**Rocket-shaped 8-inch racing quadcopter**

**Who and why**
- A national drone-racing league buys its fleet each season and lends the aircraft to its pilots.
- It wants a fast quadcopter that takes off upright from its own ground stand, then flies nose first. The pilot steers by a live picture in goggles.
- All aircraft must be alike and quick to turn round between heats.

**Performance**
- 8-inch propeller class.
- Static thrust: 100 N in total.
- Level speed: over 250 km/h.
- Take-off mass: 3 kg at most.
- Payload: 300 g of handicap ballast or timing equipment, bolted on a 30.5 mm square of M3 screws or held by a 16 mm strap.
- On one charge: 20 s at full throttle, or 4 minutes of hover with payload.
- Control and video: 2 km in the open, at 2.4 and 5.8 GHz.

**Handling**
- On its stand, with propellers fitted, it goes into a transport bay 470 x 470 x 470 mm.
- It stands safely on ground that slopes 10 degrees.
- The battery is changed without tools in under two minutes.
- Loss of the control signal stops all rotors.
- If it topples from the stand onto grass, only low-cost parts may need replacing, with hand tools.

**Environment**
- Outdoors in dry weather, 0 to 35 °C, often left in full sun.

**Volume and cost**
- 300 a year.
- A middle-priced product. Pilots will crash it, so the parts that break most must be cheap to replace. Money spent on speed is accepted; money spent on looks is not.

# The design

**What the brief loads onto each rotor**

At 3 kg each rotor lifts 3 × 9.81 / 4 = 7.4 N. At full throttle it gives 25 N, 3.4 times as much. With payload the aircraft should weigh about 1.9 kg, so full thrust loads it with about 5 g. For a topple I take 10 g sideways.

At 250 km/h the air pressure is 0.5 × 1.225 × 69.4² = 2,950 Pa. Body, arms and motors show about 0.017 m². With an assumed drag coefficient of 0.4 that makes 20 N. Shape matters as much as power.

**Standing the battery on end**

A flat quadcopter leaning fully into its path turns its broad side to the wind. A 105 x 50 mm pack lying flat shows 5,250 mm²; on end it shows 50 x 38 = 1,900 mm². So the body is an upright ogive with the pack in the nose and the boards below.

The pack reaches 25 mm from the axis, and its 13 mm plug stands beside it, out to 39.5 mm. A body of 95 mm across the corners and 86 mm across four flats closes round both.

**Propellers behind the arms**

Pulling propellers would blow on the arm fairings. Pushing ones leave the fairings in clean air and press each motor up against the frame, so its screws don't carry the thrust. The price is a separate stand.

Motors sit 155 mm from the axis. With 203 mm propellers the tips miss the body by at least 155 − 101.5 − 47.5 = 6 mm, and neighbouring discs miss each other by 16 mm. The square over the discs is 219 + 203 = 422 mm.

**Torque, speed and current**

Hover at 3 kg takes about 0.14 N m at 11,600 rpm. By the square law, 25 N takes about 0.46 N m at 21,300 rpm. A bought 900 rpm/V motor gives 0.0106 N m/A: 0.26 N m rated and 0.55 N m at its 52 A peak. No gearing is needed. A 10-inch pitch at 24,000 rpm advances 0.254 × 400 = 102 m/s, or 366 km/h, which leaves room above 250.

Four motors at peak draw 208 A. Eight cells keep that inside the 250 A minute rating of the plug; six cells would need 277 A for the same power. The 1,700 mAh pack lasts 1.7 × 3,600 / 208 = 29 s at that current.

**A metal cross inside soft skins**

Printed arms could carry the motors, but then a cracked skin would ground the aircraft. One cross of 6 mm aluminium 7075 carries all four, and no skin carries thrust. At the arm's root, 9.4 mm wide, 25 N at 107 mm gives 2.7 N m and 47 MPa, far below the yield point of about 500 MPa.

Vibration sets the section. With 97 g of motor and propeller at its end, an arm swings at an estimated 72 Hz up and down and 100 Hz sideways. The lightest hover runs at 8,400 rpm, or 140 Hz. An 8 mm sheet would raise both, to about 110 and 115 Hz, close to hover.

Carbon laminate would save about 115 g over frame and cage. For the frame aluminium wins, because it is also the speed controller's heat sink. An estimated 45 W for 29 s, into about 170 g, warms it by 9 K.

**Cage, posts and boards**

Four posts of aluminium 6061 tie frame, battery deck and skins together. Two 3 mm side plates rise from the deck with the pack strapped between them. A payload tray and a camera cradle brace them higher up. The plates are soft across their thickness, so four ribs in the nose shell surround the cradle's rim with 0.3 mm of play and prop the cage in a knock.

The speed controller, video transmitter and a hanger for the regulator board share four studs under the frame. The flight controller sits above it on rubber grommets.

**Making 300 a year**

Moulds for three large skins and a stand are hard to justify at this volume, so all four are filament prints. Nose, centre and tail are ASA, which stands sunlight; the stand is PETG. Flat metal parts are routed or laser cut from sheet. Cradle, tray, plug tower and hanger have features on many sides and are printed in nylon powder without supports. The nose bezel is printed in resin.

The centre shell would measure 255 mm square in one piece, too much for a 250 mm bed. It becomes two like halves, keyed and bonded. Motors, propellers, speed controller, radio, camera and battery are bought.

**Wires and air out of sight**

Three phase wires run to each motor in a channel of the tail, under the frame's arm. Two 8 AWG leads drop from the plug through grommets in the frame to the speed controller. The 9 V video lead has a five-way plug at the flight controller, so no four-way 5 V lead fits its socket there. Air enters through a 1.2 mm ring round the lens and leaves through the tail windows and motor pods.

**Building and repairing it**

Posts and motors go on the frame, then the boards. Solder joints face down and stay open until the tail is on. The cage follows, then the tail from below and the centre shell from above, each with four M2 screws. Battery, nose and propellers come last. Replacing the tail or centre shell means removing its four screws, with propellers or nose off first; the tail's antenna is unplugged too.

**Check against the brief**

The model that follows doesn't yet have the fused link, bolted arms, larger payload bay and higher antenna called for below; all four hold up its release.

- 8-inch class: met.
- 100 N static thrust: to be tested; the motors have the torque for it.
- 250 km/h: to be tested.
- 3 kg take-off mass: met, at about 1.9 kg with payload. Aircraft, battery and stand are put at 1,660 g: about 1,620 g of pieces and 40 g of wires. Less about 90 g for the stand, plus 300 g of payload, that makes 1,870 g.
- 300 g payload: met for ballast on the screws, missed for light equipment. A 1.2 mm strap only just passes over the battery leads, so that fixing is to be tested. The bay between plates, tray and cradle is at most 42 x 42 x 31.5 mm, or 56 cm³. 300 g of steel takes 38 cm³, but 300 g of light equipment won't fit. Side plates and nose must be lengthened, and the tray widened, to suit the league's timing equipment, whose size I have to ask for; the transport bay leaves 470 − 423 = 47 mm of height, which alone would make only 42 x 42 x 78.5 mm, or 138 cm³.
- 20 s at full throttle: the pack gives 29 s until it is empty, or 23 s on the 40 Wh counted as usable below; motor temperature is to be tested.
- 4 minutes of hover: to be tested. About 350 W at the shafts, 80% efficiency and 40 Wh of usable charge suggest 5.5.
- 2 km link: to be tested.
- Transport bay: met, at 422 x 422 x 423 mm.
- 10 degree slope: the feet tip at about 20 degrees. The tail's 44 mm end alone would tip at about 8, so a spigot holds it; its play is to be tested, and so is a clean lift-off from it.
- Battery change: no tools, met; the time is to be tested.
- All alike: one set of parts serves all, but mass and speed have to be compared across a first batch.
- Stop on signal loss: to be tested.
- Topple: to be tested.
- Cheap replacement of what breaks most: missed. A bent arm costs the whole frame. Since pilots will crash it, the cross must become a centre plate with four bolted arms; their weight and frequencies have to be worked out, and so has the speed controller's cooling, since the plate alone is about half of the 170 g heat sink.
- Dry weather, 0 to 35 °C and sun: to be tested. The motors are open, so rain is excluded.
- Volume suits the processes; cost is not costed.

Two weak spots must go. The battery plug is the only isolator and sits under the nose, so the nose is fitted by hand over live rotors. The main leads have no fuse, since one that blew would drop the aircraft, yet a crash can short them and start a fire. A pull-out link next to the pack, reached from outside the nose, must isolate it and hold a fuse that carries 208 A for 29 s but blows on a short; its weight and place have to be worked out.

Two more stay open. The arms pass through resonance at low throttle, so the idle speed must keep the rotors above 100 Hz, or 6,000 rpm, and the arms' stress on run-up has to be measured. There is no landing gear, and the video antenna hangs below the tail, so it touches down first. The antenna must move above the tail's end, and I have to ask the league how it lands its aircraft; on bare ground the tail needs legs.

design.py (build123d, millimetres) builds the pieces and their assembly, and ends with product, the parts list, where each made piece names the folder of its shop programs. Its other words: bodies: what moves as one, the first standing still; joins: how the copies of a body hold; joints: a tree, each at 0 in the pose drawn; holds_by: the pair that keeps a setting, or hand, or load; cables: drawn only; order: each copy with the way it comes from, and how far; show: about six seconds of the product at work; comes_out: pulls right out; in_place: wound, tied or threaded where it sits; yearly: how many are made in a year; spec: the ratings, loads, sizes and flows of such a product; drives: what moves each axis; tools: tool points with their payload; balances: it walks, flies, swims or balances. Part 1 of 2:

FILE: design.py
"""Rocket-shaped 8-inch racing quadcopter, nose up on its stand."""
import functools
import math

from build123d import *


# Heights of the aircraft count from the seam between centre shell and tail: the underside of the frame.
SEAM = 164  # above the floor
REACH = 155  # body axis to motor axis

# Body: a round of BODY_R with four crowned flats. The shells are built with the flats on X and Y.
BODY_R, FLAT, CROWN_R = 47.5, 43, 85
WALL = 1.6
COLLAR = 53  # seam under the nose shell
NOSE = [(BODY_R, 171), (46.5, 191), (42.7, 206), (36.8, 220), (28.4, 233), (20.4, 242), (11.5, 249.6)]  # radius, height
NOSE_ROOM = [(BODY_R - WALL, 171), (44.9, 190.7), (41.2, 205.4), (35.3, 219.2), (26.8, 231.4), (18, 240), (10, 247)]
NOSE_TOP, TIP_SEAT_R = NOSE[-1][1], NOSE_ROOM[-1][0]
TIP, TIP_H = [(11.5, 0), (8, 4), (5.2, 6.5)], 9  # a black bezel; the lens is its point
TIP_WALL, TIP_SPIGOT = 1.2, 2.5  # cooling air rams in through a ring of 1.2 mm between bezel and lens
PILOT_R, PILOT_RIB_T, PILOT_RAMP = 26, 2.4, (20, 22)  # four ribs centre the nose on the rim of the camera cradle
LIP_H, LIP_T, LIP_GAP = 16, 1.4, 0.3
GATE_W, GATE_H = 48, 5  # the lip is low where the battery slides in
BAND_Z = COLLAR - 15  # a thick band under the lip takes the fairings' push past the tongues' slots
TONGUE_L, TONGUE_W, TONGUE_T, TONGUE_SLOT = 30, 16, 2.8, 2.5  # long, since they bend across the layers: 7 MPa at 5 N each
BARB, BARB_W, BARB_Z, BARB_HOLD, BARB_LEAD = 0.75, 8, COLLAR + 1 + TONGUE_L, 55, 20  # flank angles: the nose pulls off at about 60 N
SPLIT, BED_TURN = 13, 20  # the centre shell is wider than the printer's bed: two like halves, bonded
KEY_ZS, KEY_H, KEY_L, KEY_R, KEY_PLAY = (21, 42), 16, 4, 41.7, 0.1  # at each seam, a key of either half laps into the other
SIDE_Z, SIDE_SEAT, SIDE_HEAD_D, PAD_W = 20, 40.8, 4.4, 9  # M2 side screws in DIN 974 counterbores, above and below the seam

# Arm fairings and pods. Rows: distance from the body axis, half thickness, height of the leading edge.
ARM = [(41, 15, 62), (44, 11.2, 59), (47.5, 8.4, 55.5), (52, 6.9, 52.3), (58, 6.5, 49.6), (66, 6.5, 46.6), (76, 6.5, 43.5),
       (88, 6.5, 40.3), (100, 6.5, 37.7), (112, 6.5, 35.8), (120, 6.5, 35), (126, 6.55, 34.5), (131, 7, 34.3),
       (135, 8.1, 34.3), (139, 10.1, 34.9), (143, 12.7, 37), (146, 14, 39.8), (149, 14.4, 43)]
ARM_HALF, ARM_WALL, ARM_NOSE_WALL, ARM_RIBS, RIB_T = 6.5, 1.3, 2.5, (82, 120), 1.2  # walls and ribs
DUCT = (6.4, 9, 29)  # the propellers draw air through wall and ribs, along the arms and out of the pods: width, square end, point
POD = [(17.8, 0), (17.3, 11), (14.7, 25), (10, 38.5), (6, 46.5), (2.9, 51.2), (0, 53)]
POD_ROOM = [(16.4, 0), (15.9, 11), (13.4, 24.6), (9, 38), (5, 45.8), (2.2, 49.8), (0, 51)]

# Tail and stand: the same kind of ogive, with pointed windows and four channels.
TAIL = [(BODY_R, 0), (46, -20), (41.8, -40), (35, -62), (28.8, -75)]
TAIL_END, TAIL_WALL, TAIL_FLANGE = (22, -88), 1.8, 3.4
SPIGOT_H, SPIGOT_WALL, SPIGOT_GAP, GUIDE_W = 10, 2, 0.3, 4  # the stand reaches up into the tail, between four guide ribs
TAIL_WINDOW = (16, -78, -38)  # width, square end, point
STRIP_H, STRIP_WALL = 13.5, 1.6
STRIP_END = [(118, -STRIP_H - 1), (127, -5), (135, -5), (135, 0)]  # the tongue stops where it still passes the motor can
FLARE = [(38, 9), (41.5, 5.4), (45, 2.8), (49, 1.1), (54, 0.25), *[(x, 0) for x in (61, 70, 82, 98, 118, 140)]]  # a channel and its root: distance, swell
STAND = [(BODY_R, 0), (46.3, 18), (43.2, 34), (38.5, 50), (32.5, 65), (26, 79)]
STAND_WALL, STAND_WINDOW, STAND_CROWN_R, STAND_TURN = 2.4, (15.5, 70.4, 33), 200, 41
STAND_SLOT, STAND_SLOT_Z = (4.6, 2.6), 17.5
STAND_BEAD = [(0, 1.5), (5, 1.4), (10, 0.6), (14.5, -1.2)]  # the foot swells between the legs: height, swell
LEG_HALF, LEG_H, LEG_WALL = 6, 11.5, 2
LEG_END = [(115, LEG_H + 1), (126.5, 0)]

FRAME_T, FRAME_INSET, MOTOR_PAD_D, MOTOR_EYE_D, FRAME_FILLET = 6, 1.9, 28, 8, 2
BEAM_W, BEAM_TIP_W = 9.6, 6.5  # the taper puts an arm's modes at 72 and 100 Hz, well under the 140 Hz of the lightest hover
WAY, WAY_D, WAY_BORE, WAY_FLANGE = (31, 11), 11, 8.6, (13.6, 1.2)  # cable and air ways on both sides of each arm, and their grommets
POWER_WAYS = [WAY, (WAY[0], -WAY[1])]
WIRED_WAYS = [*POWER_WAYS, WAY[::-1], (-WAY[1], -WAY[0]), (-WAY[0], WAY[1])]
STACK = 30.5  # 30.5 mm board stack, M3
M2_CLEAR, M3_CLEAR, INSERT_HOLE = 2.4, 3.4, (2, 6.5)  # radius and depth for M3 heat-set inserts
POST_T, POST_IN, POST_OUT, POST_LOW = 6, 32.2, 39.2, -25
FOOT_IN, FOOT_H, FOOT_SCREW_R, DECK_SCREW_R, POST_TAP = 25.5, 7, 29, 35.5, 9
DECK_Z, PLATE_T, DECK_INSET, DECK_EYE_D, DECK_WAY_R = 48, 3, 4, 26, 32  # the centre shell lifts off over the deck
DECK_TOP = DECK_Z + PLATE_T
PLATE_W, PLATE_TOP_W, PLATE_H, PLATE_TAPER = 32, 18, 172, 144
TAB_W, TAB_PLAY, T_SLOT_X, NUT_Z, NUT_SLOT, NUT_H, SCREW_SLOT_H = 7, 0.3, 9.5, 4, 5.8, 4, 11  # a tab between two T-slots
PLATE_WINDOWS, PLATE_WINDOW = (34, 72, 146), (26, 14)  # the receiver sits on the solid stretch
PACK, PAD_T, DECK_PAD_T = (50, 38, 105), 2, 8  # 8S 1700 mAh pack
PACK_BOOT, BOOT_X, LEAD_D, LEAD_RISE = (10, 22, 10), -17, 6.5, 7  # its 8 AWG leads lie across its top
BAY = PACK[1] / 2 + PAD_T
PACK_Z = DECK_TOP + DECK_PAD_T
PACK_TOP = PACK_Z + PACK[2]
STRAP_W, STRAP_T, STRAP_ZS, STRAP_NOTCH = 16, 1.2, (46, 88), 1.5  # heights above the deck
POWER, POWER_X, POWER_PIN_D, POWER_PITCH = (13, 26), 33, 8, 13  # two-pole panel plug
POWER_FLANGE, POWER_H, POWER_DEPTH, CUP_L, GRIP_H = 3, 16, 10, 9, 22
EAR_X, EARS, EAR_D = -1.5, 34, 7  # its two M3 ears
TOWER_H, TOWER_WALL = 27, 1.5  # lifts the battery plug's grip clear above the snap tongues
POWER_Z = DECK_TOP + TOWER_H
TRAY_L, TRAY_H, TRAY_Z, TRAY_SCREW_X = 42, 7, PACK_TOP + 11.5, 9  # payload tray above the battery's leads
TRAY_EYE, TRAY_SLOT_X = (18, 22), 14.5

# Camera and radio
CAMERA_W, CAMERA_H, LENS_D, LENS_H = 19, 12, 14, 16.5  # 19 mm camera, M2 side holes
CAMERA_Z = NOSE_TOP + TIP_H - LENS_H - CAMERA_H
CRADLE_H, CRADLE_SCREW_X, CRADLE_RIM, CHEEK_T, CHEEK_W = 9, 4.5, 2.5, 3, 12
CAMERA_PLAY, FENCE_T, FENCE_H, CHEEK_WAY = 0.15, 1.8, 2.5, (7, 4.5)
CRADLE_Z = DECK_TOP + PLATE_H - CRADLE_H
CRADLE_SCREW_Z, CAMERA_SCREW_Z = CRADLE_Z + CRADLE_H / 2, CAMERA_Z + CAMERA_H / 2
RECEIVER, RECEIVER_Z = (12, 4, 19), 150

# Boards
BOARD_T, SPACER_H, STANDOFF_H, GROMMET_FLANGE, GROMMET_HOLE, SLEEVE_D = 1.6, 7, 12, 1.5, 5, 4
STUD_L, STUD_TOP = 40, FRAME_T + 4.5
ESC_W, ESC_T, PHASE_X, PHASE_PITCH, SOLDER_T = 48, 2, 21.5, 2.8, 0.3
ESC_EAR, ESC_EYE_D = (36.5, 11), 4.6  # the battery leads' bare ends pass through plated eyes
SPREADER, SPREADER_H, GAP_PAD_T = (23, 44), 3, 1.2  # the gap pad is squeezed to 1 mm
FEED_PADS, FUSE_D, FUSE_L = [(8.5, -21.5), (12.5, -21.5)], 3, 9  # plus and minus for the regulator board
ESC_Z = -NUT_H - ESC_T
SOLDER_Z = ESC_Z - SOLDER_T
VTX_W, VTX_Z = 36, ESC_Z - SPACER_H - BOARD_T
HANGER_W, HANGER_T, CAPACITOR_D, CAPACITOR_H, CAPACITOR_LEG = 38, 3, 12.5, 25, 7
HANGER_Z = VTX_Z - SPACER_H - HANGER_T
FC_W, FC_CORNER, FC_Z = 46, 7, FRAME_T + STANDOFF_H + GROMMET_FLANGE
FC_SOCKETS = {"esc": (0, 19.5, 180, 8), "regulator": (0, -19.5, 0, 6), "video": (-19.5, 5, 270, 5),
              "camera": (-19.5, -4.5, 270, 4), "receiver": (19.5, 0, 90, 4)}  # x, y, turn, poles; no 5 V lead fits the 9 V video socket
SOCKET_H, SOCKET_D, SOCKET_FLOOR, PLUG_H, PLUG_GRIP, POLES = 4.2, 2.9, 1.2, 5, 0.04, (2, 4, 5, 6, 8)  # JST SH; pin 1 lies toward a socket's +X
REG_W, REG_H, REG_Y, REG_Z, REG_HOLES = 40, 41, -8, -50.5, (33, 25)  # upright in the tail; REG_Z is its middle
REG_HOLES_Y, REG_SOCKET, REG_INLET = 4.5, (-6, 17), (5, 17)
HEADER, HEADER_PITCH, PIN_D, PIN_H = (-5, -17.2), 5.08, 1.3, 14  # gold service pins in the front window
USB_AT, USB_SHELL, USB_H = (3, -14.5), (8.94, 3.26), 9  # upright USB-C socket beside them
FERRULE_AT, FERRULE_D, FERRULE_L = (-33, 0, -20), 5, 20  # the antenna's stalk ends in a ferrule inside the tail
SADDLE_ZS, TIE_ZS, TIE_W, TIE_T, TIE_R = (-21, -37), (-24.5, -33.5), 2.5, 1, 37.6  # two cable ties draw it into a saddle
ANTENNA_AT, ANTENNA_LEAN, STALK_D = (-42, -28, -118), (-12, 20, 0), 3.4

# Catalogue motor
MOTOR_PCD = 19  # four M3
BASE_D, BASE_RIM, NECK_D, NECK_Z, COLUMN_D, COLUMN_END, BASE_BORE = 25, 3.5, 15.6, -6.5, 14, -16.7, 9.5
VENT_D, VENT_R, LEAD_SLOT_W, LEAD_SLOT_R, LEAD_END, LEAD_Z = 3.4, 9.7, 7.2, 8.3, 25, -1.9
BEARING_D, BEARING_W, BEARING_TOP, RING_D = 11, 5, -0.5, 6.9  # 685
SHAFT_TOP = BEARING_TOP + 0.1  # end float: the end screw seats on the shaft, not on the bearing
CORE_D, CORE_H, CORE_TOP, YOKE_D, TOOTH_W, SHOE_D, TEETH = 33, 8, -9.5, 17.6, 3, 30.8, 12
CORE_END = CORE_TOP - CORE_H
CAN_D, CAN_BORE, CAN_TOP, CAN_END, CAN_CHAMFER = 39.5, 36.3, -9, -18.8, 0.2
MAGNETS, MAGNET_T, MAGNET_ARC, COMB_W, COMB_H = 14, 1.4, 21, 1.3, 2.5  # a comb on the bell spaces the magnets
BELL_ROOM_D, BELL_FLOOR, BELL_END, BELL_CHAMFER = 34, -20, -21.5, 0.8
BELL_HUB_D, PROP_SEAT_D, PROP_SEAT, SPOKES, SPOKE_W, SPOKE_IN, SPOKE_FILLET = 10, 13, -22.5, 6, 3, 7.5, 1.8
GROOVES, GROOVE_W, GROOVE_DEPTH = 8, 1.5, 0.4  # the lands between them bite into the propeller's hub
SHAFT_D, SHAFT_SLIP_D, SHAFT_COLLAR_D, SHAFT_END = 5, 4.95, 6.8, -36.8
RELIEF_D, RELIEF, END_TAP, EDGE_BREAK = 3.9, (-27.8, -29.4), 7, 0.3
PROP_NUT = (11.8, 1.1, 4.2, 5.6)  # M5 low flange lock nut: flange across and thick, thread, height

# Catalogue propeller, 8 x 10 inch. Rows: radius, width and rise from trailing to leading edge, droop, thickness along the axis.
HUB_D, HUB_H = 13.5, 7.5
BLADE = [(3.5, 10.4, 2.6, -0.6, 4.6), (9, 10.2, 3.8, -0.7, 4.5), (15, 10.8, 7.4, -1, 4.1), (21, 12.6, 12, -1.3, 3.8),
         (27, 14.4, 16, -0.9, 3.7), (34, 15.6, 16.6, -0.7, 3.4), (45, 15.8, 13.8, -1.2, 2.9), (57, 14.4, 10.2, -1.9, 2.2),
         (70, 12.2, 7, -2.6, 1.6), (83, 9.6, 4.6, -3.3, 1.2), (93, 7.6, 3.2, -3.8, 0.9), (101.5, 5.8, 2.2, -4.2, 0.7)]
AEROFOIL = [(0, 0), (0.2, 0.44), (0.45, 0.82), (0.68, 1), (0.86, 0.87), (0.965, 0.5)]  # from the trailing edge: share of chord and of thickness
BLADE_EDGE, CAMBER = 0.25, 0.03  # a thin trailing edge behind a round nose
BLADE_POSE = (68, 100, 131, -9)  # rotors at +X, +Y, -X, -Y

LOW = (Align.CENTER, Align.CENTER, Align.MIN)
HIGH = (Align.CENTER, Align.CENTER, Align.MAX)


def outline(inset):
    """The body's cross-section, so far inside the skin."""
    with BuildSketch() as section:
        Circle(BODY_R - inset)
        for place in PolarLocations(CROWN_R - FLAT, 4).local_locations:
            with Locations(place):
                Circle(CROWN_R - inset, mode=Mode.INTERSECT)
    return section.sketch


def ogive(profile, tangents, rest, inset=None, crown=CROWN_R):
    """A profile turned about Z, closed through the points in rest; with inset, the four flats are cut on it."""
    with BuildPart() as body:
        with BuildSketch(Plane.XZ):
            with BuildLine():
                Spline(profile, tangents=tangents)
                Polyline(profile[-1], *rest, profile[0])
            make_face()
        revolve()
        if inset is not None:
            with BuildSketch(Plane.XY.offset(-100)):
                Circle(BODY_R + 10)
                for place in PolarLocations(crown - FLAT, 4).local_locations:
                    with Locations(place):
                        Circle(crown - inset, mode=Mode.INTERSECT)
            extrude(amount=400, mode=Mode.INTERSECT)
    return body.part


def slope(a, b):
    return b[0] - a[0], b[1] - a[1]


def arch(rows, side=1):
    """Half ellipses along X through rows (x, half width, height), on that side of z = 0."""
    with BuildPart() as body:
        for x, half, height in rows:
            with BuildSketch(Plane((x, 0, 0), x_dir=(0, 0, -side), z_dir=(1, 0, 0))):
                Ellipse(height, half)
        loft()
        split(bisect_by=Plane.XY, keep=Keep.TOP if side > 0 else Keep.BOTTOM)
    return body.part


@functools.cache
def wing():
    """One arm fairing with its pod, solid, along X."""
    with BuildPart() as body:
        add(arch(ARM))
        with Locations((REACH, 0, 0)):
            add(ogive(POD, [(0, 1), (-1, 0)], [(0, 0)]))
    return body.part


def channel(half, height, side, end):
    """A strip or leg along X, solid, flared at its root and cut off along the points in end."""
    with BuildPart() as body:
        add(arch([(x, half + swell, height + swell) for x, swell in FLARE], side))
        with BuildSketch(Plane.XZ):
            Polygon((end[0][0], side * 30), *end, (end[-1][0], -side), (REACH + 1, -side), (REACH + 1, side * 30), align=None)
        extrude(amount=half + 1, both=True, mode=Mode.SUBTRACT)
    return body.part


def window(width, square, point, length=BODY_R):
    """The cutter of a pointed window, along X."""
    with BuildPart() as body:
        with BuildSketch(Plane((10, 0, square), x_dir=(0, 0, 1 if point > square else -1), z_dir=(1, 0, 0))):
            Ellipse(abs(point - square), width / 2)
            split(bisect_by=Plane.YZ)
        extrude(amount=length)
    return body.part


def side_hole(z):
    """The cutter of a counterbored hole for an M2 side screw, along X."""
    with BuildPart() as body:
        with BuildSketch(Plane.YZ.offset(POST_OUT - 1)), Locations((0, z)):
            Circle(M2_CLEAR / 2)
        extrude(amount=5)
        with BuildSketch(Plane.YZ.offset(SIDE_SEAT)), Locations((0, z)):
            Circle(SIDE_HEAD_D / 2)
        extrude(amount=5)
    return body.part


def ridge(points, width):
    """An outline of (x, z) points, drawn out to a width along Y."""
    with BuildPart() as body:
        with BuildSketch(Plane.XZ):
            Polygon(*points, align=None)
        extrude(amount=width / 2, both=True)
    return body.part


def barb(play, width):
    """The barb of a tongue on the flat at +X; with play, its pocket."""
    tip, rise = FLAT - WALL + BARB + play / 4, 2
    low, high = BARB_Z - 0.3 - play / 2, BARB_Z + 0.3 + 2 * play
    return ridge([(tip - rise, low - rise / math.tan(math.radians(BARB_HOLD))), (tip, low), (tip, high),
                  (tip - rise, high + rise / math.tan(math.radians(BARB_LEAD)))], width + 6 * play)


def make_nose_shell():
    guide, (run, rise) = PILOT_R + LIP_GAP, PILOT_RAMP
    with BuildPart() as room:
        add(ogive(NOSE_ROOM, [(0, 1), (-1.1, 1)], [(TIP_SEAT_R, NOSE_TOP), (0, NOSE_TOP), (0, COLLAR), (BODY_R - WALL, COLLAR)], WALL))
        with PolarLocations(0, 4):
            add(ridge([(guide, CRADLE_Z + 1), (guide + run, CRADLE_Z + 1 - rise), (guide + run, NOSE_TOP), (guide, NOSE_TOP)], PILOT_RIB_T), mode=Mode.SUBTRACT)
    with BuildPart() as shell:
        add(ogive(NOSE, [(0, 1), (-1.3, 1)], [(0, NOSE_TOP), (0, COLLAR), (BODY_R, COLLAR)], 0))
        with PolarLocations(0, 4, 45):  # the leading edges run out on the nose shell
            add(split(arch(ARM), Plane.XY.offset(COLLAR), mode=Mode.PRIVATE))
        add(room.part, mode=Mode.SUBTRACT)
        with PolarLocations(0, 4):  # pockets for the barbs
            add(barb(0.2, BARB_W), mode=Mode.SUBTRACT)
    return shell.part


def make_nose_tip():
    spigot, (eye, top) = TIP_SEAT_R - 0.1, TIP[-1]
    bore = spigot - TIP_WALL
    with BuildPart() as tip:
        with BuildSketch(Plane.XZ):
            with BuildLine():
                ThreePointArc(TIP)
                Polyline(TIP[-1], (eye, top - 1.5), (bore, 1), (bore, -TIP_SPIGOT), (spigot - EDGE_BREAK, -TIP_SPIGOT),
                         (spigot, EDGE_BREAK - TIP_SPIGOT), (spigot, 0), TIP[0])
            make_face()
        revolve()
    return tip.part


def seam_key(z, way, play=0):
    """A key at the seam on +X, which points along Y that way; with play, its pocket."""
    root, tip = KEY_H / 2 + play, KEY_H / 2 - KEY_L
    with BuildPart() as key:
        with BuildSketch(Plane.YZ.offset(KEY_R + play)), Locations((0, z)):
            Polygon((0, -root), (way * (KEY_L + play), -tip), (way * (KEY_L + play), tip), (0, root), align=None)
        extrude(amount=-KEY_L)
    return key.part


def make_centre_shell():
    """One half, with two fairings and pods, turned to fit the bed."""
    lip_out, lip_in = WALL + LIP_GAP, WALL + LIP_GAP + LIP_T
    face, root, top = FLAT - lip_out - 0.4, COLLAR + 1, BARB_Z + 6  # of a tongue, which is flat inside the crowned lip
    with BuildPart() as hollow:  # the room in one fairing and pod
        add(arch([(x, ARM_HALF - ARM_WALL, height - ARM_NOSE_WALL) for x, _, height in ARM[2:-2]] + [(ARM[-1][0], ARM_HALF - ARM_WALL, 35)]))
        with Locations((REACH, 0, 0)):
            add(ogive(POD_ROOM, [(0, 1), (-1, 0)], [(0, 0)]))
        with Locations(*[(x, 0, FRAME_T) for x in ARM_RIBS]):  # ribs bear on the frame
            Box(RIB_T, 2 * ARM_HALF, COLLAR, align=LOW, mode=Mode.SUBTRACT)
        with Locations((BODY_R, 0, 0)):
            Box(16, BEAM_W + 0.4, FRAME_T, align=LOW)
    with BuildPart() as room:
        extrude(outline(WALL), amount=BAND_Z - 3)
        loft([Pos(0, 0, BAND_Z - 3) * outline(WALL), Pos(0, 0, BAND_Z) * outline(lip_in)])
        with PolarLocations(0, 2, SPLIT):  # the wall is thicker at the bonded edges
            add(ridge([(FLAT + 2, FRAME_T - 1), (POST_OUT + 1, FRAME_T + 6), (POST_OUT + 1, COLLAR), (FLAT + 2, COLLAR)], 2 * KEY_L + 2), mode=Mode.SUBTRACT)
    with BuildPart() as keys:
        for turn, z, way in zip((SPLIT, SPLIT + 180), KEY_ZS, (-1, 1)):
            add(seam_key(z, way), rotation=(0, 0, turn))
        extrude(outline(lip_in), amount=COLLAR, mode=Mode.SUBTRACT)
    with BuildPart() as shell:
        extrude(outline(0), amount=COLLAR)
        with PolarLocations(0, 2, 45, 180):
            add(split(wing(), Plane.XY.offset(COLLAR), Keep.BOTTOM, mode=Mode.PRIVATE))
        add(room.part, mode=Mode.SUBTRACT)
        with PolarLocations(0, 2, 45, 180):
            add(hollow.part, mode=Mode.SUBTRACT)
            add(window(*DUCT, ARM_RIBS[-1]), mode=Mode.SUBTRACT)
        with BuildSketch(Plane.XY.offset(COLLAR)):  # lip for the nose shell
            add(outline(lip_out))
        extrude(amount=LIP_H)
        chamfer(shell.edges().group_by(Axis.Z)[-1], 0.5)
        extrude(outline(lip_in), amount=COLLAR + LIP_H, mode=Mode.SUBTRACT)
        with PolarLocations(0, 1, 135), Locations((BODY_R, 0, COLLAR + GATE_H)):
            Box(BODY_R, GATE_W, LIP_H, align=LOW, mode=Mode.SUBTRACT)
        with PolarLocations(0, 2, 90, 180):  # a snap tongue and a screw pad on each flat
            with Locations((face, 0, root)):
                Box(8, TONGUE_W + 2 * TONGUE_SLOT, LIP_H, align=LOW, mode=Mode.SUBTRACT)
            add(ridge([(face, root - 4.5), (face, top - 1.5), (face - 0.6, top), (face - TONGUE_T, top), (face - TONGUE_T, root)], TONGUE_W))
            add(barb(0, BARB_W))
            add(ridge([(FLAT - 1, SIDE_Z - 9), (POST_OUT, SIDE_Z - 4.5), (POST_OUT, SIDE_Z + 4.5), (FLAT - 1, SIDE_Z + 7)], PAD_W))
            add(side_hole(SIDE_Z), mode=Mode.SUBTRACT)
        split(bisect_by=Plane.ZX.rotated((0, 0, SPLIT)))
        add(keys.part)
        for turn, z, way in zip((SPLIT + 180, SPLIT), KEY_ZS, (-1, 1)):
            add(seam_key(z, way, KEY_PLAY), rotation=(0, 0, turn), mode=Mode.SUBTRACT)
    with BuildPart() as half:
        add(shell.part, rotation=(0, 0, -BED_TURN))
    return half.part


def saddle():
    """The antenna's seat on the wall at +X, with tunnels for its cable ties."""
    centre, (top, low) = -FERRULE_AT[0], SADDLE_ZS
    face = centre + FERRULE_D / 4
    with BuildPart() as seat:
        add(ridge([(face, top), (BODY_R, top + BODY_R - face), (BODY_R, low), (face, low)], FERRULE_D))
        with Locations((centre, 0, low)):
            Cylinder(FERRULE_D / 2, 2 * FERRULE_L, mode=Mode.SUBTRACT)
        with Locations(*[(TIE_R, 0, z) for z in TIE_ZS]):
            Box(TIE_T + 0.8, FERRULE_D, TIE_W + 0.8, align=(Align.MIN, Align.CENTER, Align.CENTER), mode=Mode.SUBTRACT)
    return seat.part


def make_tail():
    ways = [(0, -1), slope(TAIL[-1], TAIL_END)]
    end_r, end_z = TAIL_END
    bore = end_r - TAIL_WALL + 0.05
    with BuildPart() as room:
        add(ogive([(r - TAIL_WALL, z) for r, z in TAIL], ways, [(end_r - TAIL_WALL, end_z), (0, end_z), (0, 0)], WALL))
        with BuildSketch():  # the frame rests on this flange
            Circle(BODY_R)
            add(outline(TAIL_FLANGE), mode=Mode.SUBTRACT)
        extrude(amount=-2.4, mode=Mode.SUBTRACT)
        with PolarLocations(0, 4):
            add(ridge([(FLAT, 0), (POST_OUT + 0.6, 0), (POST_OUT, -2), (POST_OUT, POST_LOW), (FLAT, POST_LOW - 3)], PAD_W), mode=Mode.SUBTRACT)
            add(ridge([(bore, end_z), (bore, end_z + SPIGOT_H), (FLAT, end_z + SPIGOT_H + FLAT - bore), (FLAT, end_z)], GUIDE_W), mode=Mode.SUBTRACT)
        add(saddle(), rotation=(0, 0, 135), mode=Mode.SUBTRACT)
    with BuildPart() as tail:
        add(ogive(TAIL, ways, [TAIL_END, (0, end_z), (0, 0)], 0))
        with PolarLocations(0, 4, 45):
            add(channel(ARM_HALF, STRIP_H, -1, STRIP_END))
        add(room.part, mode=Mode.SUBTRACT)
        with PolarLocations(0, 4, 45):
            add(arch([(x, ARM_HALF - STRIP_WALL, STRIP_H - STRIP_WALL) for x in (FLARE[0][0], REACH)], -1), mode=Mode.SUBTRACT)
            add(window(*TAIL_WINDOW), mode=Mode.SUBTRACT)
        with PolarLocations(0, 4):
            add(side_hole(-SIDE_Z), mode=Mode.SUBTRACT)
    return tail.part


def make_stand():
    top = STAND[-1][1]
    seat_r, seat_z = TAIL_END[0] + SPIGOT_GAP, SEAM + TAIL_END[1]
    across, up = slope(TAIL_END, TAIL[-1])
    mouth_r = seat_r + (top - seat_z) * across / up  # the mouth has the taper of the tail's end
    spigot_r, spigot_top = TAIL_END[0] - TAIL_WALL - SPIGOT_GAP, seat_z + SPIGOT_H
    bore = spigot_r - SPIGOT_WALL
    room = [(r - STAND_WALL, z) for r, z in STAND[:-2]] + [(31.6, 61)]
    with BuildPart() as stand:
        add(ogive(STAND, [(0, 1), slope(*STAND[-2:])], [(0, top), (0, 0)], 0, STAND_CROWN_R))
        loft([Pos(0, 0, z) * outline(-swell) for z, swell in STAND_BEAD])
        with PolarLocations(0, 4, 45):
            add(channel(LEG_HALF, LEG_H, 1, LEG_END))
        add(ogive(room, [(0, 1), slope(*room[-2:])], [(bore, seat_z - 1), (bore, seat_z), (seat_r, seat_z), (mouth_r, top), (0, top), (0, 0)],
                  STAND_WALL, STAND_CROWN_R), mode=Mode.SUBTRACT)
        add(turned([(2 * r, z) for r, z in [(bore, seat_z), (spigot_r, seat_z), (spigot_r, spigot_top - 1), (spigot_r - 0.8, spigot_top), (bore, spigot_top)]]))
        with PolarLocations(0, 4, 45):
            add(arch([(x, LEG_HALF - LEG_WALL, LEG_H - LEG_WALL) for x in (FLARE[0][0], REACH)]), mode=Mode.SUBTRACT)
            add(window(*STAND_WINDOW), mode=Mode.SUBTRACT)
        with BuildSketch(Plane.YZ, Plane.XZ), Locations((0, STAND_SLOT_Z)):
            SlotOverall(*STAND_SLOT, rotation=90)
        extrude(amount=BODY_R, both=True, mode=Mode.SUBTRACT)
    return stand.part


def inside_corners(sketch):
    """The corners of a flat outline that a cutter leaves round."""
    face = sketch.faces()[0]
    probes = [Vector(0.2, 0).rotate(Axis.Z, 7 + 22.5 * k) for k in range(16)]
    return [v for v in sketch.vertices() if sum(face.is_inside(Vector(v) + p) for p in probes) > 9]


def make_frame():
    """The arms lie on the diagonals of the sheet."""
    flank = [(FLAT, -BEAM_W / 2), (REACH - MOTOR_PAD_D / 2 + 1, -BEAM_TIP_W / 2)]
    with BuildPart() as frame:
        with BuildSketch() as plan:
            add(outline(FRAME_INSET))
            with PolarLocations(0, 4, 45):
                Polygon(*flank, *[(x, -y) for x, y in flank[::-1]], align=None)
            with PolarLocations(REACH, 4, 45):
                Circle(MOTOR_PAD_D / 2)
            fillet([v for v in inside_corners(plan.sketch) if Vector(v).length > REACH / 2], 6)
            fillet(inside_corners(plan.sketch), FRAME_FILLET)
            with PolarLocations(POST_IN - 0.1, 4):  # notches clock the posts
                Rectangle(20, POST_T + 0.3, align=(Align.MIN, Align.CENTER), mode=Mode.SUBTRACT)
                with Locations((0.9, POST_T / 2 - 0.75), (0.9, 0.75 - POST_T / 2)):
                    Circle(1.6, mode=Mode.SUBTRACT)
        extrude(amount=FRAME_T)
        with Locations((0, 0, FRAME_T)):
            with PolarLocations(STACK / math.sqrt(2), 4):
                Hole(M3_CLEAR / 2)
            with PolarLocations(FOOT_SCREW_R, 4):
                Hole(M3_CLEAR / 2)
            with PolarLocations(WAY[0], 4, 45), Locations((0, WAY[1]), (0, -WAY[1])):
                Hole(WAY_D / 2)
            with PolarLocations(REACH, 4, 45):
                Hole(MOTOR_EYE_D / 2)
                with PolarLocations(MOTOR_PCD / 2, 4, 45):
                    Hole(M3_CLEAR / 2)
    return frame.part


def make_post():
    """Ties frame, deck and both shells together. X points outward."""
    foot_top = FRAME_T + FOOT_H
    with BuildPart() as post:
        with BuildSketch(Plane.XZ) as side:
            Polygon((POST_IN, POST_LOW), (POST_OUT, POST_LOW), (POST_OUT, DECK_Z), (POST_IN, DECK_Z), (POST_IN, foot_top),
                    (FOOT_IN, foot_top), (FOOT_IN, FRAME_T), (POST_IN, FRAME_T), align=None)
            chamfer(side.vertices().group_by(Axis.Y)[0], 1)
            chamfer(side.vertices().group_by(Axis.Y)[-1], 0.5)
        extrude(amount=POST_T / 2, both=True)
        with Locations((FOOT_SCREW_R, 0, foot_top)):
            Hole(1.5, FOOT_H)
        with Locations((DECK_SCREW_R, 0, DECK_Z)):
            Hole(1.5, POST_TAP)
        with Locations(Plane.YZ.offset(POST_OUT)), Locations((0, SIDE_Z), (0, -SIDE_Z)):
            Hole(1, POST_OUT - POST_IN)
    return post.part


def make_deck():
    with BuildPart() as deck:
        with BuildSketch():
            add(outline(DECK_INSET), rotation=45)
            with Locations((POWER_X - POWER[0] / 2 - TAB_PLAY, 0)):  # notch for the plug tower
                RectangleRounded(30, POWER[1] + 2 * TAB_PLAY, 2, align=(Align.MIN, Align.CENTER), mode=Mode.SUBTRACT)
            with GridLocations(1, 2 * BAY + PLATE_T, 1, 2):
                Rectangle(TAB_W + TAB_PLAY, PLATE_T + TAB_PLAY, mode=Mode.SUBTRACT)
        extrude(amount=PLATE_T)
        with Locations((0, 0, PLATE_T)):
            Hole(DECK_EYE_D / 2)
            with PolarLocations(DECK_WAY_R, 3, 90, 270):
                Hole(WAY_D / 2)
            with PolarLocations(DECK_SCREW_R, 4, 45):
                Hole(M3_CLEAR / 2)
            with GridLocations(2 * T_SLOT_X, 2 * BAY + PLATE_T, 2, 2):
                Hole(M3_CLEAR / 2)
            with Locations((POWER_X + EAR_X, 0)), GridLocations(1, EARS, 1, 2):
                Hole(M3_CLEAR / 2)
    return deck.part


def make_side_plate():
    """Lies flat: Y runs up from the deck."""
    with BuildPart() as plate:
        with BuildSketch() as plan:
            Polygon((-PLATE_W / 2, 0), (PLATE_W / 2, 0), (PLATE_W / 2, PLATE_TAPER), (PLATE_TOP_W / 2, PLATE_H),
                    (-PLATE_TOP_W / 2, PLATE_H), (-PLATE_W / 2, PLATE_TAPER), align=None)
            fillet(plan.vertices().group_by(Axis.Y)[-1], 3)
            Rectangle(TAB_W, PLATE_T, align=(Align.CENTER, Align.MAX))
            chamfer(plan.vertices().group_by(Axis.Y)[0], 0.5)
            with Locations(*[(side * PLATE_W / 2, z) for side in (-1, 1) for z in STRAP_ZS]):
                RectangleRounded(2 * STRAP_NOTCH, STRAP_W + 3, 1.2, mode=Mode.SUBTRACT)
            with GridLocations(2 * T_SLOT_X, 1, 2, 1):  # T-slots: each nut bears on two square ledges
                SlotOverall(2 * SCREW_SLOT_H, M3_CLEAR, rotation=90, mode=Mode.SUBTRACT)
                with Locations((0, NUT_Z)):
                    Rectangle(NUT_SLOT, NUT_H + 0.4, align=(Align.CENTER, Align.MIN), mode=Mode.SUBTRACT)
            with Locations(*[(0, z) for z in PLATE_WINDOWS]):
                SlotOverall(*PLATE_WINDOW, rotation=90, mode=Mode.SUBTRACT)
        extrude(amount=PLATE_T)
        for x, z in ((TRAY_SCREW_X, TRAY_Z + TRAY_H / 2), (CRADLE_SCREW_X, CRADLE_SCREW_Z)):
            with Locations((0, z - DECK_TOP, PLATE_T)), GridLocations(2 * x, 1, 2, 1):
                Hole(M3_CLEAR / 2)
    return plate.part


def make_camera_cradle():
    """Its rim centres the nose; the camera's back stands on two seats, between fences that set its aim."""
    cheek_h, seat_h, fence = CAMERA_SCREW_Z - CRADLE_Z, CAMERA_Z - CRADLE_Z, CAMERA_W / 2 + CAMERA_PLAY
    with BuildSketch() as inside:
        Circle(PILOT_R - CRADLE_RIM)
        Rectangle(2 * PILOT_R, 2 * (BAY - CRADLE_RIM), mode=Mode.INTERSECT)
        Rectangle(2 * (fence + FENCE_T), 2 * BAY, mode=Mode.SUBTRACT)
    with BuildPart() as cradle:
        with BuildSketch():
            Circle(PILOT_R)
            Rectangle(2 * PILOT_R, 2 * BAY, mode=Mode.INTERSECT)
        extrude(amount=CRADLE_H)
        chamfer(cradle.edges().group_by(Axis.Z)[-1], 0.8)
        extrude(inside.sketch, amount=CRADLE_H, dir=(0, 0, 1), mode=Mode.SUBTRACT)
        with PolarLocations(0, 2):
            add(ridge([(CHEEK_W / 2, 0), (fence + FENCE_T, 0), (fence + FENCE_T, seat_h + FENCE_H), (fence + 0.6, seat_h + FENCE_H),
                       (fence, seat_h + FENCE_H - 0.6), (fence, seat_h), (CHEEK_W / 2, seat_h)], CAMERA_W + 2 * CHEEK_T))
        for side in (-1, 1):
            with BuildSketch(Plane.XZ.offset(side * CAMERA_W / 2)):
                Rectangle(CHEEK_W, cheek_h, align=(Align.CENTER, Align.MIN))
                with Locations((0, cheek_h)):
                    Circle(CHEEK_W / 2)
                    Circle(M2_CLEAR / 2, mode=Mode.SUBTRACT)
                with Locations((0, CRADLE_H)):  # way for the camera's lead
                    Rectangle(*CHEEK_WAY, align=(Align.CENTER, Align.MIN), mode=Mode.SUBTRACT)
            extrude(amount=side * CHEEK_T)
        with PolarLocations(0, 2), Locations(Plane.XZ.offset(BAY)), Locations((0, CRADLE_H / 2)), GridLocations(2 * CRADLE_SCREW_X, 1, 2, 1):
            Hole(*INSERT_HOLE)
        with BuildSketch():
            RectangleRounded(CHEEK_W, 16, 3)
        extrude(amount=CRADLE_H, mode=Mode.SUBTRACT)
    return cradle.part


def make_payload_tray():
    """Braces the side plates. The payload is bolted on the 30.5 mm M3 pattern, or strapped through the two slots."""
    with BuildPart() as tray:
        with BuildSketch():
            RectangleRounded(TRAY_L, 2 * BAY, 2)
            RectangleRounded(*TRAY_EYE, 3, mode=Mode.SUBTRACT)
            with GridLocations(2 * TRAY_SLOT_X, 1, 2, 1):
                SlotOverall(STRAP_W + 3, 3, rotation=90, mode=Mode.SUBTRACT)
        extrude(amount=TRAY_H)
        with Locations(-Plane.XY), GridLocations(STACK, STACK, 2, 2):
            CounterBoreHole(M3_CLEAR / 2, 3, 3.2)
        with PolarLocations(0, 2), Locations(Plane.XZ.offset(BAY)), Locations((0, TRAY_H / 2)), GridLocations(2 * TRAY_SCREW_X, 1, 2, 1):
            Hole(*INSERT_HOLE)
    return tray.part


def make_plug_tower():
    """Carries the power plug, shrouds its solder cups and lines the deck's notch for the leads."""
    with BuildPart() as tower:
        with BuildSketch(Plane.XY.offset(-PLATE_T)):
            RectangleRounded(*POWER, 3)
        extrude(amount=PLATE_T + TOWER_H)
        chamfer(tower.edges().group_by(Axis.Z)[0], 0.5)
        with BuildSketch():
            add(power_ears(M3_CLEAR))
        extrude(amount=TOWER_H)
        with BuildSketch(Plane.XY.offset(-PLATE_T)):
            RectangleRounded(POWER[0] - 2 * TOWER_WALL, POWER[1] - 2 * TOWER_WALL, 3)
        extrude(amount=PLATE_T + TOWER_H, mode=Mode.SUBTRACT)
    return tower.part


def make_board_hanger():
    """Hangs under the stack: carries the regulator board and steadies the capacitor."""
    holes = [(x, REG_Z + REG_HOLES_Y + z - HANGER_Z) for x in (-REG_HOLES[0] / 2, REG_HOLES[0] / 2) for z in (-REG_HOLES[1] / 2, REG_HOLES[1] / 2)]
    low, back = holes[0][1], REG_Y + 6.5
    with BuildPart() as hanger:
        with BuildSketch():
            RectangleRounded(HANGER_W, HANGER_W, 3.5)
            Circle(11, mode=Mode.SUBTRACT)
            with Locations((WAY[0], 0)):
                Circle(CAPACITOR_D / 2 + 2.3)
                Rectangle(WAY[0] - STACK / 2, 10, align=(Align.MAX, Align.CENTER))
                Circle(CAPACITOR_D / 2 + 0.3, mode=Mode.SUBTRACT)
            with GridLocations(STACK, STACK, 2, 2):
                Circle(M3_CLEAR / 2, mode=Mode.SUBTRACT)
        extrude(amount=HANGER_T)
        for side in (-1, 1):
            with BuildSketch(Plane.YZ.offset(side * REG_HOLES[0] / 2)):
                Polygon((REG_Y + 2, 0), (REG_Y + 2, low), (back, low), (8, 0), align=None)
            extrude(amount=1.5, both=True)
        with BuildSketch(Plane.XZ.offset(-REG_Y)), Locations(*holes):
            Circle(2.5)
        extrude(amount=REG_Y - back)
        with Locations(Plane.XZ.offset(-REG_Y)), Locations(*holes):
            Hole(0.85, 6.5)  # pilots for 2.2 mm screws
    return hanger.part


def make_pad(width, length, thick, eye=0):
    with BuildPart() as pad:
        with BuildSketch():
            RectangleRounded(width, length, 3)
            if eye:
                Circle(eye / 2, mode=Mode.SUBTRACT)
        extrude(amount=thick)
    return pad.part


def make_deck_pad():
    return make_pad(PACK[0] - 4, PACK[1] - 2, DECK_PAD_T, DECK_EYE_D - 6)


def make_side_pad():
    return make_pad(PLATE_W - 6, PACK[2] - 20, PAD_T)


def make_flight_controller():
    with BuildPart() as board:
        with BuildSketch():
            RectangleRounded(FC_W, FC_W, FC_CORNER)
            with GridLocations(STACK, STACK, 2, 2):
                Circle(GROMMET_HOLE / 2, mode=Mode.SUBTRACT)
        extrude(amount=BOARD_T)
    return board.part


def make_regulator_board():
    with BuildPart() as board:
        with BuildSketch() as plan:
            Rectangle(REG_W, REG_H)
            with Locations((HEADER[0], -REG_H / 2)):
                Rectangle(8, 9)
            fillet(plan.vertices(), 1.5)
            with Locations((0, REG_HOLES_Y)), GridLocations(*REG_HOLES, 2, 2):
                Circle(M2_CLEAR / 2, mode=Mode.SUBTRACT)
            with Locations(HEADER), GridLocations(1, HEADER_PITCH, 1, 3):
                Circle(PIN_D / 2 + 0.1, mode=Mode.SUBTRACT)
        extrude(amount=BOARD_T)
    return board.part


def turned(points):
    """An outline of (diameter, z) points, turned about Z."""
    with BuildPart() as body:
        with BuildSketch(Plane.XZ):
            Polygon(*[(d / 2, z) for d, z in points], align=None)
        revolve()
    return body.part


# Bought parts


def make_motor_base():
    c, upper, lower = EDGE_BREAK, BEARING_TOP - BEARING_W, COLUMN_END + BEARING_W
    with BuildPart() as base:
        add(turned([(BEARING_D + 2 * c, 0), (BASE_D - 2 * c, 0), (BASE_D, -c), (BASE_D, -BASE_RIM), (NECK_D, NECK_Z), (NECK_D, CORE_TOP),
                    (COLUMN_D, CORE_TOP), (COLUMN_D, COLUMN_END + c), (COLUMN_D - 2 * c, COLUMN_END),
                    (BEARING_D + 2 * c, COLUMN_END), (BEARING_D, COLUMN_END + c), (BEARING_D, lower), (BASE_BORE, lower),
                    (BASE_BORE, upper), (BEARING_D, upper), (BEARING_D, -c)]))
        with PolarLocations(MOTOR_PCD / 2, 4, 45):
            Hole(1.5, -NECK_Z)
        with PolarLocations(VENT_R, 3, -90, 270):
            Hole(VENT_D / 2, -NECK_Z)
        with BuildSketch(), Locations((-LEAD_SLOT_R, 0)):  # way out for the lead
            RectangleRounded(10, LEAD_SLOT_W, 1.6, align=(Align.MAX, Align.CENTER))
        extrude(amount=NECK_Z, mode=Mode.SUBTRACT)
    return base.part


def bell_window():
    with BuildSketch() as opening:
        Circle(BELL_ROOM_D / 2 - 0.5)
        Circle(SPOKE_IN, mode=Mode.SUBTRACT)
        with PolarLocations(0, SPOKES):
            Rectangle(CAN_D, SPOKE_W, align=(Align.MIN, Align.CENTER), mode=Mode.SUBTRACT)
        fillet(opening.vertices(), SPOKE_FILLET)
    return opening.sketch


def make_bell():
    c = EDGE_BREAK
    with BuildPart() as bell:
        add(turned([(SHAFT_D + 2 * c, CORE_END), (CAN_BORE, CORE_END), (CAN_BORE, CAN_END), (CAN_D, CAN_END),
                    (CAN_D, BELL_END + BELL_CHAMFER), (CAN_D - 2 * BELL_CHAMFER, BELL_END), (PROP_SEAT_D, BELL_END),
                    (PROP_SEAT_D, PROP_SEAT), (SHAFT_D, PROP_SEAT), (SHAFT_D, CORE_END - c)]))
        with BuildSketch(Plane.XY.offset(CORE_END)):  # room for the windings
            Circle(BELL_ROOM_D / 2)
            Circle(BELL_HUB_D / 2, mode=Mode.SUBTRACT)
        extrude(amount=BELL_FLOOR - CORE_END, mode=Mode.SUBTRACT)
        extrude(bell_window(), amount=PROP_SEAT, mode=Mode.SUBTRACT)
        with BuildSketch(Plane.XY.offset(PROP_SEAT)), PolarLocations(0, GROOVES // 2, 0, 180):
            Rectangle(PROP_SEAT_D + 1, GROOVE_W)
        extrude(amount=GROOVE_DEPTH, mode=Mode.SUBTRACT)
        with BuildSketch(Plane.XY.offset(CORE_END)), PolarLocations(BELL_ROOM_D / 2, MAGNETS, 180 / MAGNETS):
            Rectangle((CAN_BORE - BELL_ROOM_D) / 2 - 0.1, COMB_W, align=(Align.MIN, Align.CENTER))
        extrude(amount=COMB_H)
    return bell.part


def make_flux_ring():
    with BuildPart() as ring:
        with BuildSketch(Plane.XY.offset(CAN_END)):
            Circle(CAN_D / 2)
            Circle(CAN_BORE / 2, mode=Mode.SUBTRACT)
        extrude(amount=CAN_TOP - CAN_END)
        chamfer(ring.edges().filter_by(GeomType.CIRCLE), CAN_CHAMFER)
    return ring.part


def make_motor_shaft():
    c = EDGE_BREAK
    with BuildPart() as shaft:
        add(turned([(0, SHAFT_TOP), (SHAFT_D - 2 * c, SHAFT_TOP), (SHAFT_D, SHAFT_TOP - c), (SHAFT_D, COLUMN_END),
                    (SHAFT_COLLAR_D, COLUMN_END), (SHAFT_COLLAR_D, CORE_END), (SHAFT_D, CORE_END), (SHAFT_D, PROP_SEAT + 0.5),
                    (SHAFT_SLIP_D, PROP_SEAT), (SHAFT_SLIP_D, RELIEF[0]), (RELIEF_D, RELIEF[0]), (RELIEF_D, RELIEF[1]),
                    (SHAFT_D, RELIEF[1]), (SHAFT_D, SHAFT_END + 0.6), (SHAFT_D - 1.2, SHAFT_END), (0, SHAFT_END)]))
        with Locations((0, 0, SHAFT_TOP)):
            Hole(1.25, END_TAP)
    return shaft.part


def blade_section(row, hand):
    """From the trailing edge over the upper face, round the nose and back underneath."""
    r, width, rise, droop, thick = row
    edge = BLADE_EDGE * math.hypot(width, rise) / width
    around = [*[(s, edge + (thick - edge) * t) for s, t in AEROFOIL], (1, 0), *[(s, -edge - (thick - edge) * t) for s, t in AEROFOIL[::-1]]]
    points = [Vector(r, hand * width * (s - 0.5), droop + rise * (s - 0.5) + 4 * CAMBER * width * s * (1 - s) + t / 2) for s, t in around]
    return Face(Wire([Edge.make_spline(points, parameters=list(range(len(points)))), Edge.make_line(points[-1], points[0])]))


def make_propeller(hand):
    """Two blades along X about the middle of the hub; hand 1 turns anticlockwise, seen from the nose."""
    with BuildPart() as blade:
        loft([blade_section(row, hand) for row in BLADE])
    with BuildPart() as propeller:
        draft = HUB_H * math.tan(math.radians(1))
        add(turned([(0, HUB_H / 2), (HUB_D - draft, HUB_H / 2), (HUB_D, 0), (HUB_D - draft, -HUB_H / 2), (0, -HUB_H / 2)]), rotation=(0, 0, 90))
        with PolarLocations(0, 2):
            add(blade.part)
        Hole(SHAFT_D / 2)
    return propeller.part


def make_propeller_cw():
    return make_propeller(-1)


def make_propeller_ccw():
    return make_propeller(1)


def make_stator_core():
    with BuildPart() as core:
        with BuildSketch(Plane.XY.offset(CORE_END)):
            Circle(CORE_D / 2)
            Circle(SHOE_D / 2, mode=Mode.SUBTRACT)
            with PolarLocations(SHOE_D / 2, TEETH, 180 / TEETH):
                Rectangle(4, 1.6, mode=Mode.SUBTRACT)
            with PolarLocations(0, TEETH):
                Rectangle(SHOE_D / 2 + 0.4, TOOTH_W, align=(Align.MIN, Align.CENTER))
            Circle(YOKE_D / 2)
            Circle(COLUMN_D / 2, mode=Mode.SUBTRACT)
        extrude(amount=CORE_H)
    return core.part


def make_winding():
    middle = CORE_TOP - CORE_H / 2
    with BuildPart() as coil:
        for r, width, height in ((9, 4.4, 10.8), (14.9, 6.8, 12)):
            with BuildSketch(Plane.YZ.offset(r)), Locations((0, middle)):
                RectangleRounded(width, height, 0.42 * width)
        loft()
        with Locations((0, 0, middle)):
            Box(CORE_D, TOOTH_W, CORE_H, mode=Mode.SUBTRACT)
    with BuildPart() as winding:
        with PolarLocations(0, TEETH):
            add(coil.part)
        with BuildSketch(Plane.XY.offset(CORE_TOP + 0.6)):  # links between the coils
            Circle(10.4)
            Circle(8.7, mode=Mode.SUBTRACT)
        extrude(amount=1.2)
    return winding.part


def make_motor_lead():
    """The three phase wires in their sleeve, where they leave the winding."""
    inner, low = -LEAD_SLOT_R - 0.5, CORE_TOP + 1.8
    with BuildPart() as lead:
        add(ridge([(inner, low), (inner, LEAD_Z + 1.5), (-BASE_D / 2 - 1, LEAD_Z + 1.5), (-BASE_D / 2 - 1, LEAD_Z - 1.5), (inner - 2.8, LEAD_Z - 2), (inner - 2.8, low)], LEAD_SLOT_W - 0.8))
        with BuildSketch(Plane.YZ.offset(-LEAD_END)), Locations((0, LEAD_Z)):
            SlotOverall(8.6, 3.2)
        extrude(amount=LEAD_END - BASE_D / 2 - 0.5)
    return lead.part


def make_magnet():
    outer = CAN_BORE / 2 - 0.03
    with BuildPart() as magnet:
        with BuildSketch(Plane.XZ.rotated((0, 0, -MAGNET_ARC / 2))), Locations((outer, CORE_END)):
            Rectangle(MAGNET_T, CORE_H, align=(Align.MAX, Align.MIN))
        revolve(revolution_arc=MAGNET_ARC)
    return magnet.part


def make_sleeve(outside, bore, height):
    return turned([(bore, 0), (outside, 0), (outside, height), (bore, height)])


def make_outer_ring():
    d, w, land, c = BEARING_D, BEARING_W, BEARING_D - 1.8, 0.15
    return turned([(land, 0), (d - 2 * c, 0), (d, c), (d, w - c), (d - 2 * c, w), (land, w), (land, w - 0.3), (RING_D + 0.1, w - 0.3), (RING_D + 0.1, 0.3), (land, 0.3)])

def make_inner_ring():
    d, w, c = SHAFT_D, BEARING_W, 0.15
    return turned([(d + 2 * c, 0), (RING_D, 0), (RING_D, w), (d + 2 * c, w), (d, w - c), (d, c)])


def make_screw(d, length, head, key):
    """head: its (diameter, z) outline from the bearing face up."""
    top = head[-1][1]
    with BuildPart() as screw:
        add(turned([(0, -length), (0.76 * d, -length), (d, 0.12 * d - length), (d, 0), *head, (0, top)]))
        with BuildSketch(Plane.XY.offset(top)):
            RegularPolygon(key / 2, 6, major_radius=False)
        extrude(amount=-0.55 * top, mode=Mode.SUBTRACT)
    return screw.part


def make_cap_screw(d, length):
    across, key = {2: (3.8, 1.5), 3: (5.5, 2.5)}[d]
    return make_screw(d, length, [(across, 0), (across, 0.9 * d), (across - 0.16 * d, d)], key)


def make_button_screw(d, length):
    across, high, key = {2.5: (4.7, 1.4, 1.5), 3: (5.7, 1.65, 2)}[d]
    return make_screw(d, length, [(across, 0), (across, 0.15 * high), (0.91 * across, 0.4 * high), (0.48 * across, high)], key)


def make_tapping_screw():
    with BuildPart() as screw:
        add(turned([(0, -6.5), (0.4, -6.5), (2.2, -4.74), (2.2, 0), (4.2, 0), (4.2, 1.06), (2.8, 1.83), (0, 1.83)]))
        with Locations((0, 0, 1.83)):
            Box(2, 0.5, 1, align=HIGH, mode=Mode.SUBTRACT)
            Box(0.5, 2, 1, align=HIGH, mode=Mode.SUBTRACT)
    return screw.part


def make_hexagon(d, flats, height, crown=0):
    """A nut or standoff; crown is the height of a lock nut's collar."""
    with BuildPart() as nut:
        with BuildSketch():
            RegularPolygon(flats / 2, 6, major_radius=False)
        extrude(amount=height)
        add(turned([(0, 0), (flats, 0), (1.2 * flats, 0.08 * flats), (1.2 * flats, height - 0.08 * flats), (flats, height), (0, height)]), mode=Mode.INTERSECT)
        if crown:
            add(turned([(0, height), (0.94 * flats, height), (0.8 * flats, height + crown), (0, height + crown)]))
        Hole(d / 2)
    return nut.part


def make_flange_nut():
    flange_d, flange_t, thread_h, height = PROP_NUT
    with BuildPart() as nut:
        add(make_hexagon(SHAFT_D, 8, thread_h, height - thread_h))
        add(turned([(SHAFT_D, 0), (flange_d, 0), (flange_d, flange_t / 2), (8, 1.5 * flange_t), (SHAFT_D, 1.5 * flange_t)]))
    return nut.part


def make_grommet(bore, hole, panel, flange_d, flange_t):
    """Stands on its lower flange."""
    low, high = flange_t, flange_t + panel
    return turned([(bore, 0), (flange_d, 0), (flange_d, low), (hole, low), (hole, high), (flange_d, high), (flange_d, high + low), (bore, high + low)])


def make_fuse():
    """Hangs by one lead from its pad."""
    return turned([(0, 0), (1.2, 0), (1.2, -1), (FUSE_D, -1.5), (FUSE_D, 0.5 - FUSE_L), (1.2, -FUSE_L), (0, -FUSE_L)])


def make_stud():
    return turned([(0, 0), (3, 0), (3, 0.36 - STUD_L), (2.3, -STUD_L), (0, -STUD_L)])


def make_cable_tie():
    """Round the antenna's ferrule, and through the saddle toward -X."""
    with BuildPart() as tie:
        with BuildSketch():
            for grow, mode in ((TIE_T, Mode.ADD), (0, Mode.SUBTRACT)):
                Circle(FERRULE_D / 2 + grow, mode=mode)
                Rectangle(TIE_R + FERRULE_AT[0] + grow, FERRULE_D + 2 * grow, align=(Align.MAX, Align.CENTER), mode=mode)
        extrude(amount=TIE_W / 2, both=True)
        with Locations((0, FERRULE_D / 2 + TIE_T / 2, 0)):  # lock
            Box(4, 3.5, 4.4, align=(Align.CENTER, Align.MIN, Align.CENTER))
    return tie.part


def make_usb_socket():
    width, depth = USB_SHELL
    with BuildPart() as socket:
        with BuildSketch():
            SlotOverall(width, depth, rotation=90)
        extrude(amount=USB_H)
        with BuildSketch(Plane.XY.offset(USB_H)):
            SlotOverall(8.34, 2.56, rotation=90)
        extrude(amount=-6.2, mode=Mode.SUBTRACT)
        Box(0.7, 6.69, USB_H - 1.75, align=LOW)  # tongue
    return socket.part


def plug_outline(poles, grip=0):
    with BuildSketch() as section:
        Rectangle(poles + 1 + grip, 1.6 + grip)
        with Locations((0, 0.8)), GridLocations(poles, 1, 2, 1):  # keys
            Rectangle(0.5, 0.6)
    return section.sketch


def make_socket(poles):
    with BuildPart() as socket:
        Box(poles + 2, SOCKET_D, SOCKET_H, align=LOW)
        with BuildSketch(Plane.XY.offset(SOCKET_FLOOR)):
            add(plug_outline(poles))
        extrude(amount=SOCKET_H, mode=Mode.SUBTRACT)
    return socket.part


def make_plug(poles):
    """Stands as it sits in its socket."""
    with BuildPart() as plug:
        with BuildSketch(Plane.XY.offset(SOCKET_FLOOR)):
            add(plug_outline(poles, PLUG_GRIP))
        extrude(amount=PLUG_H)
        with Locations((0, 0, SOCKET_FLOOR + PLUG_H)):
            Box(poles + 2.4, 2.4, 1, align=HIGH)
    return plug.part


ESC_SOCKET = Location((WAY[1], ESC_W / 2 - SOCKET_H, -SOCKET_D / 2), (-90, 0, 0))
VTX_SOCKET = Location((SOCKET_H - VTX_W / 2, 8, BOARD_T + SOCKET_D / 2)) * Rot(0, 0, 270) * Rot(90, 0, 0)
VTX_AERIAL = (-VTX_W / 2 - 2, 0, BOARD_T + 2)
CAMERA_SOCKET = Rot(180, 0, 0)


def make_speed_controller():
    """Its heat spreader faces the frame; all its solder pads face away from it."""
    with BuildPart() as unit:
        with BuildSketch():
            RectangleRounded(ESC_W, ESC_W, 7)
            with GridLocations(1, 2 * WAY[1], 1, 2):
                RectangleRounded(*ESC_EAR, 2, align=(Align.MIN, Align.CENTER))
        extrude(amount=ESC_T)
        with BuildSketch(Plane.XY.offset(ESC_T)), PolarLocations(0, 2, 0, 180):  # heat spreader over the power transistors
            Rectangle(*SPREADER)
        extrude(amount=SPREADER_H)
        with PolarLocations(PHASE_X, 4), GridLocations(1, PHASE_PITCH, 1, 3):
            Box(5, 2.2, SOLDER_T, align=HIGH)
        with Locations(*POWER_WAYS):
            Box(9, 10, SOLDER_T, align=HIGH)
        with Locations(*FEED_PADS):
            Box(2.4, 3, SOLDER_T, align=HIGH)
        with GridLocations(11, 11, 2, 2):  # a processor for each channel
            Box(6, 6, 1, align=HIGH)
        add(ESC_SOCKET * make_socket(8))
        with GridLocations(STACK, STACK, 2, 2):
            Hole(1.6)
        with Locations(*POWER_WAYS):
            Hole(ESC_EYE_D / 2)
    return unit.part


def make_gap_pad():
    with BuildPart() as pad:
        Box(*SPREADER, GAP_PAD_T, align=LOW)
    return pad.part


def make_capacitor():
    """Its legs are spread to the two battery pads, astride one motor's wires."""
    top, end = -CAPACITOR_LEG, -CAPACITOR_LEG - CAPACITOR_H
    with BuildPart() as can:
        add(turned([(0, top), (CAPACITOR_D - 1, top), (CAPACITOR_D, top - 0.5), (CAPACITOR_D, end + 0.5), (CAPACITOR_D - 1, end), (0, end)]))
        for side in (-1, 1):
            for y, z in ((3.75, top), (7, 0)):
                with BuildSketch(Plane.XY.offset(z)), Locations((0, side * y)):
                    Circle(0.6)
            loft()
    return can.part


def make_video_transmitter():
    with BuildPart() as unit:
        with BuildSketch():
            RectangleRounded(VTX_W + 1, VTX_W + 1, 3)
            with GridLocations(STACK, STACK, 2, 2):
                Circle(1.6, mode=Mode.SUBTRACT)
        extrude(amount=BOARD_T)
        Box(22, 34, 1.5, align=HIGH)  # heat sink
        with GridLocations(3, 1, 8, 1):
            Box(1, 34, 4.5, align=HIGH)
        with Locations((0, 0, BOARD_T)):
            Box(22, 22, 2.2, align=LOW)  # screening can
        with BuildSketch(Plane.YZ.offset(VTX_AERIAL[0])), Locations(VTX_AERIAL[1:]):  # MMCX
            RectangleRounded(4, 4, 0.6)
        extrude(amount=7)
        add(VTX_SOCKET * make_socket(4))
    return unit.part


def make_camera():
    with BuildPart() as camera:
        Box(CAMERA_W, CAMERA_W, CAMERA_H, align=LOW)
        fillet(camera.edges().filter_by(Axis.Z), 2)
        top = CAMERA_H + LENS_H
        with BuildSketch(Plane.XZ):  # lens
            with BuildLine():
                Polyline((0, top), (0, CAMERA_H), (6, CAMERA_H), (6, top - 13), (LENS_D / 2, top - 12), (LENS_D / 2, top - 8.5), (4, top - 4.5), (4, top - 1.6))
                TangentArc((0, top), (4, top - 1.6), tangent=(1, 0))
            make_face()
        revolve()
        with Locations(Plane.XZ.offset(CAMERA_W / 2), Plane.XZ.offset(-CAMERA_W / 2)), Locations((0, CAMERA_H / 2)):
            Hole(1, 4.5)
        add(CAMERA_SOCKET * make_socket(4))
    return camera.part


def make_receiver():
    with BuildPart() as receiver:
        Box(*RECEIVER, align=(Align.CENTER, Align.MIN, Align.MIN))
        chamfer(receiver.edges().group_by(Axis.Y)[-1], 1)
    return receiver.part


def make_dipole():
    with BuildPart() as dipole:
        Box(12, 4, 7, align=(Align.CENTER, Align.MIN, Align.CENTER))
        with Locations((0, 2.4, 0)):
            Cylinder(1.2, 56, rotation=(0, 90, 0))
    return dipole.part


def make_video_antenna():
    """Ferrule, stalk and head, as it hangs out of the left tail window."""
    knob, top = Location(ANTENNA_AT, ANTENNA_LEAN), Vector(FERRULE_AT)
    with BuildPart() as head:
        Cylinder(6.8, 11)
        fillet(head.edges().filter_by(GeomType.CIRCLE), 2.5)
        with Locations((0, 0, 5)):
            Cone(5, 3.8, 3, align=LOW)
        with BuildSketch(Plane((0, 0, 0), z_dir=(-1, 0, -1.1))):
            Circle(3.2)
        extrude(amount=12.5)
    with BuildPart() as antenna:
        with BuildLine() as way:
            down = Line(top, top - Vector(0, 0, FERRULE_L + 16))
            neck = (knob * Pos(0, 0, 6)).position
            Spline(down @ 1, (-32.4, -2.4, -70), (-32, -11, -87), neck, tangents=[(0, 0, -1), knob.position - neck])
        with BuildSketch(Plane(top)):
            Circle(STALK_D / 2)
        sweep(path=way.wire())
        add(knob * head.part)
        with Locations(top):
            Cylinder(FERRULE_D / 2, FERRULE_L, align=HIGH)
    return antenna.part
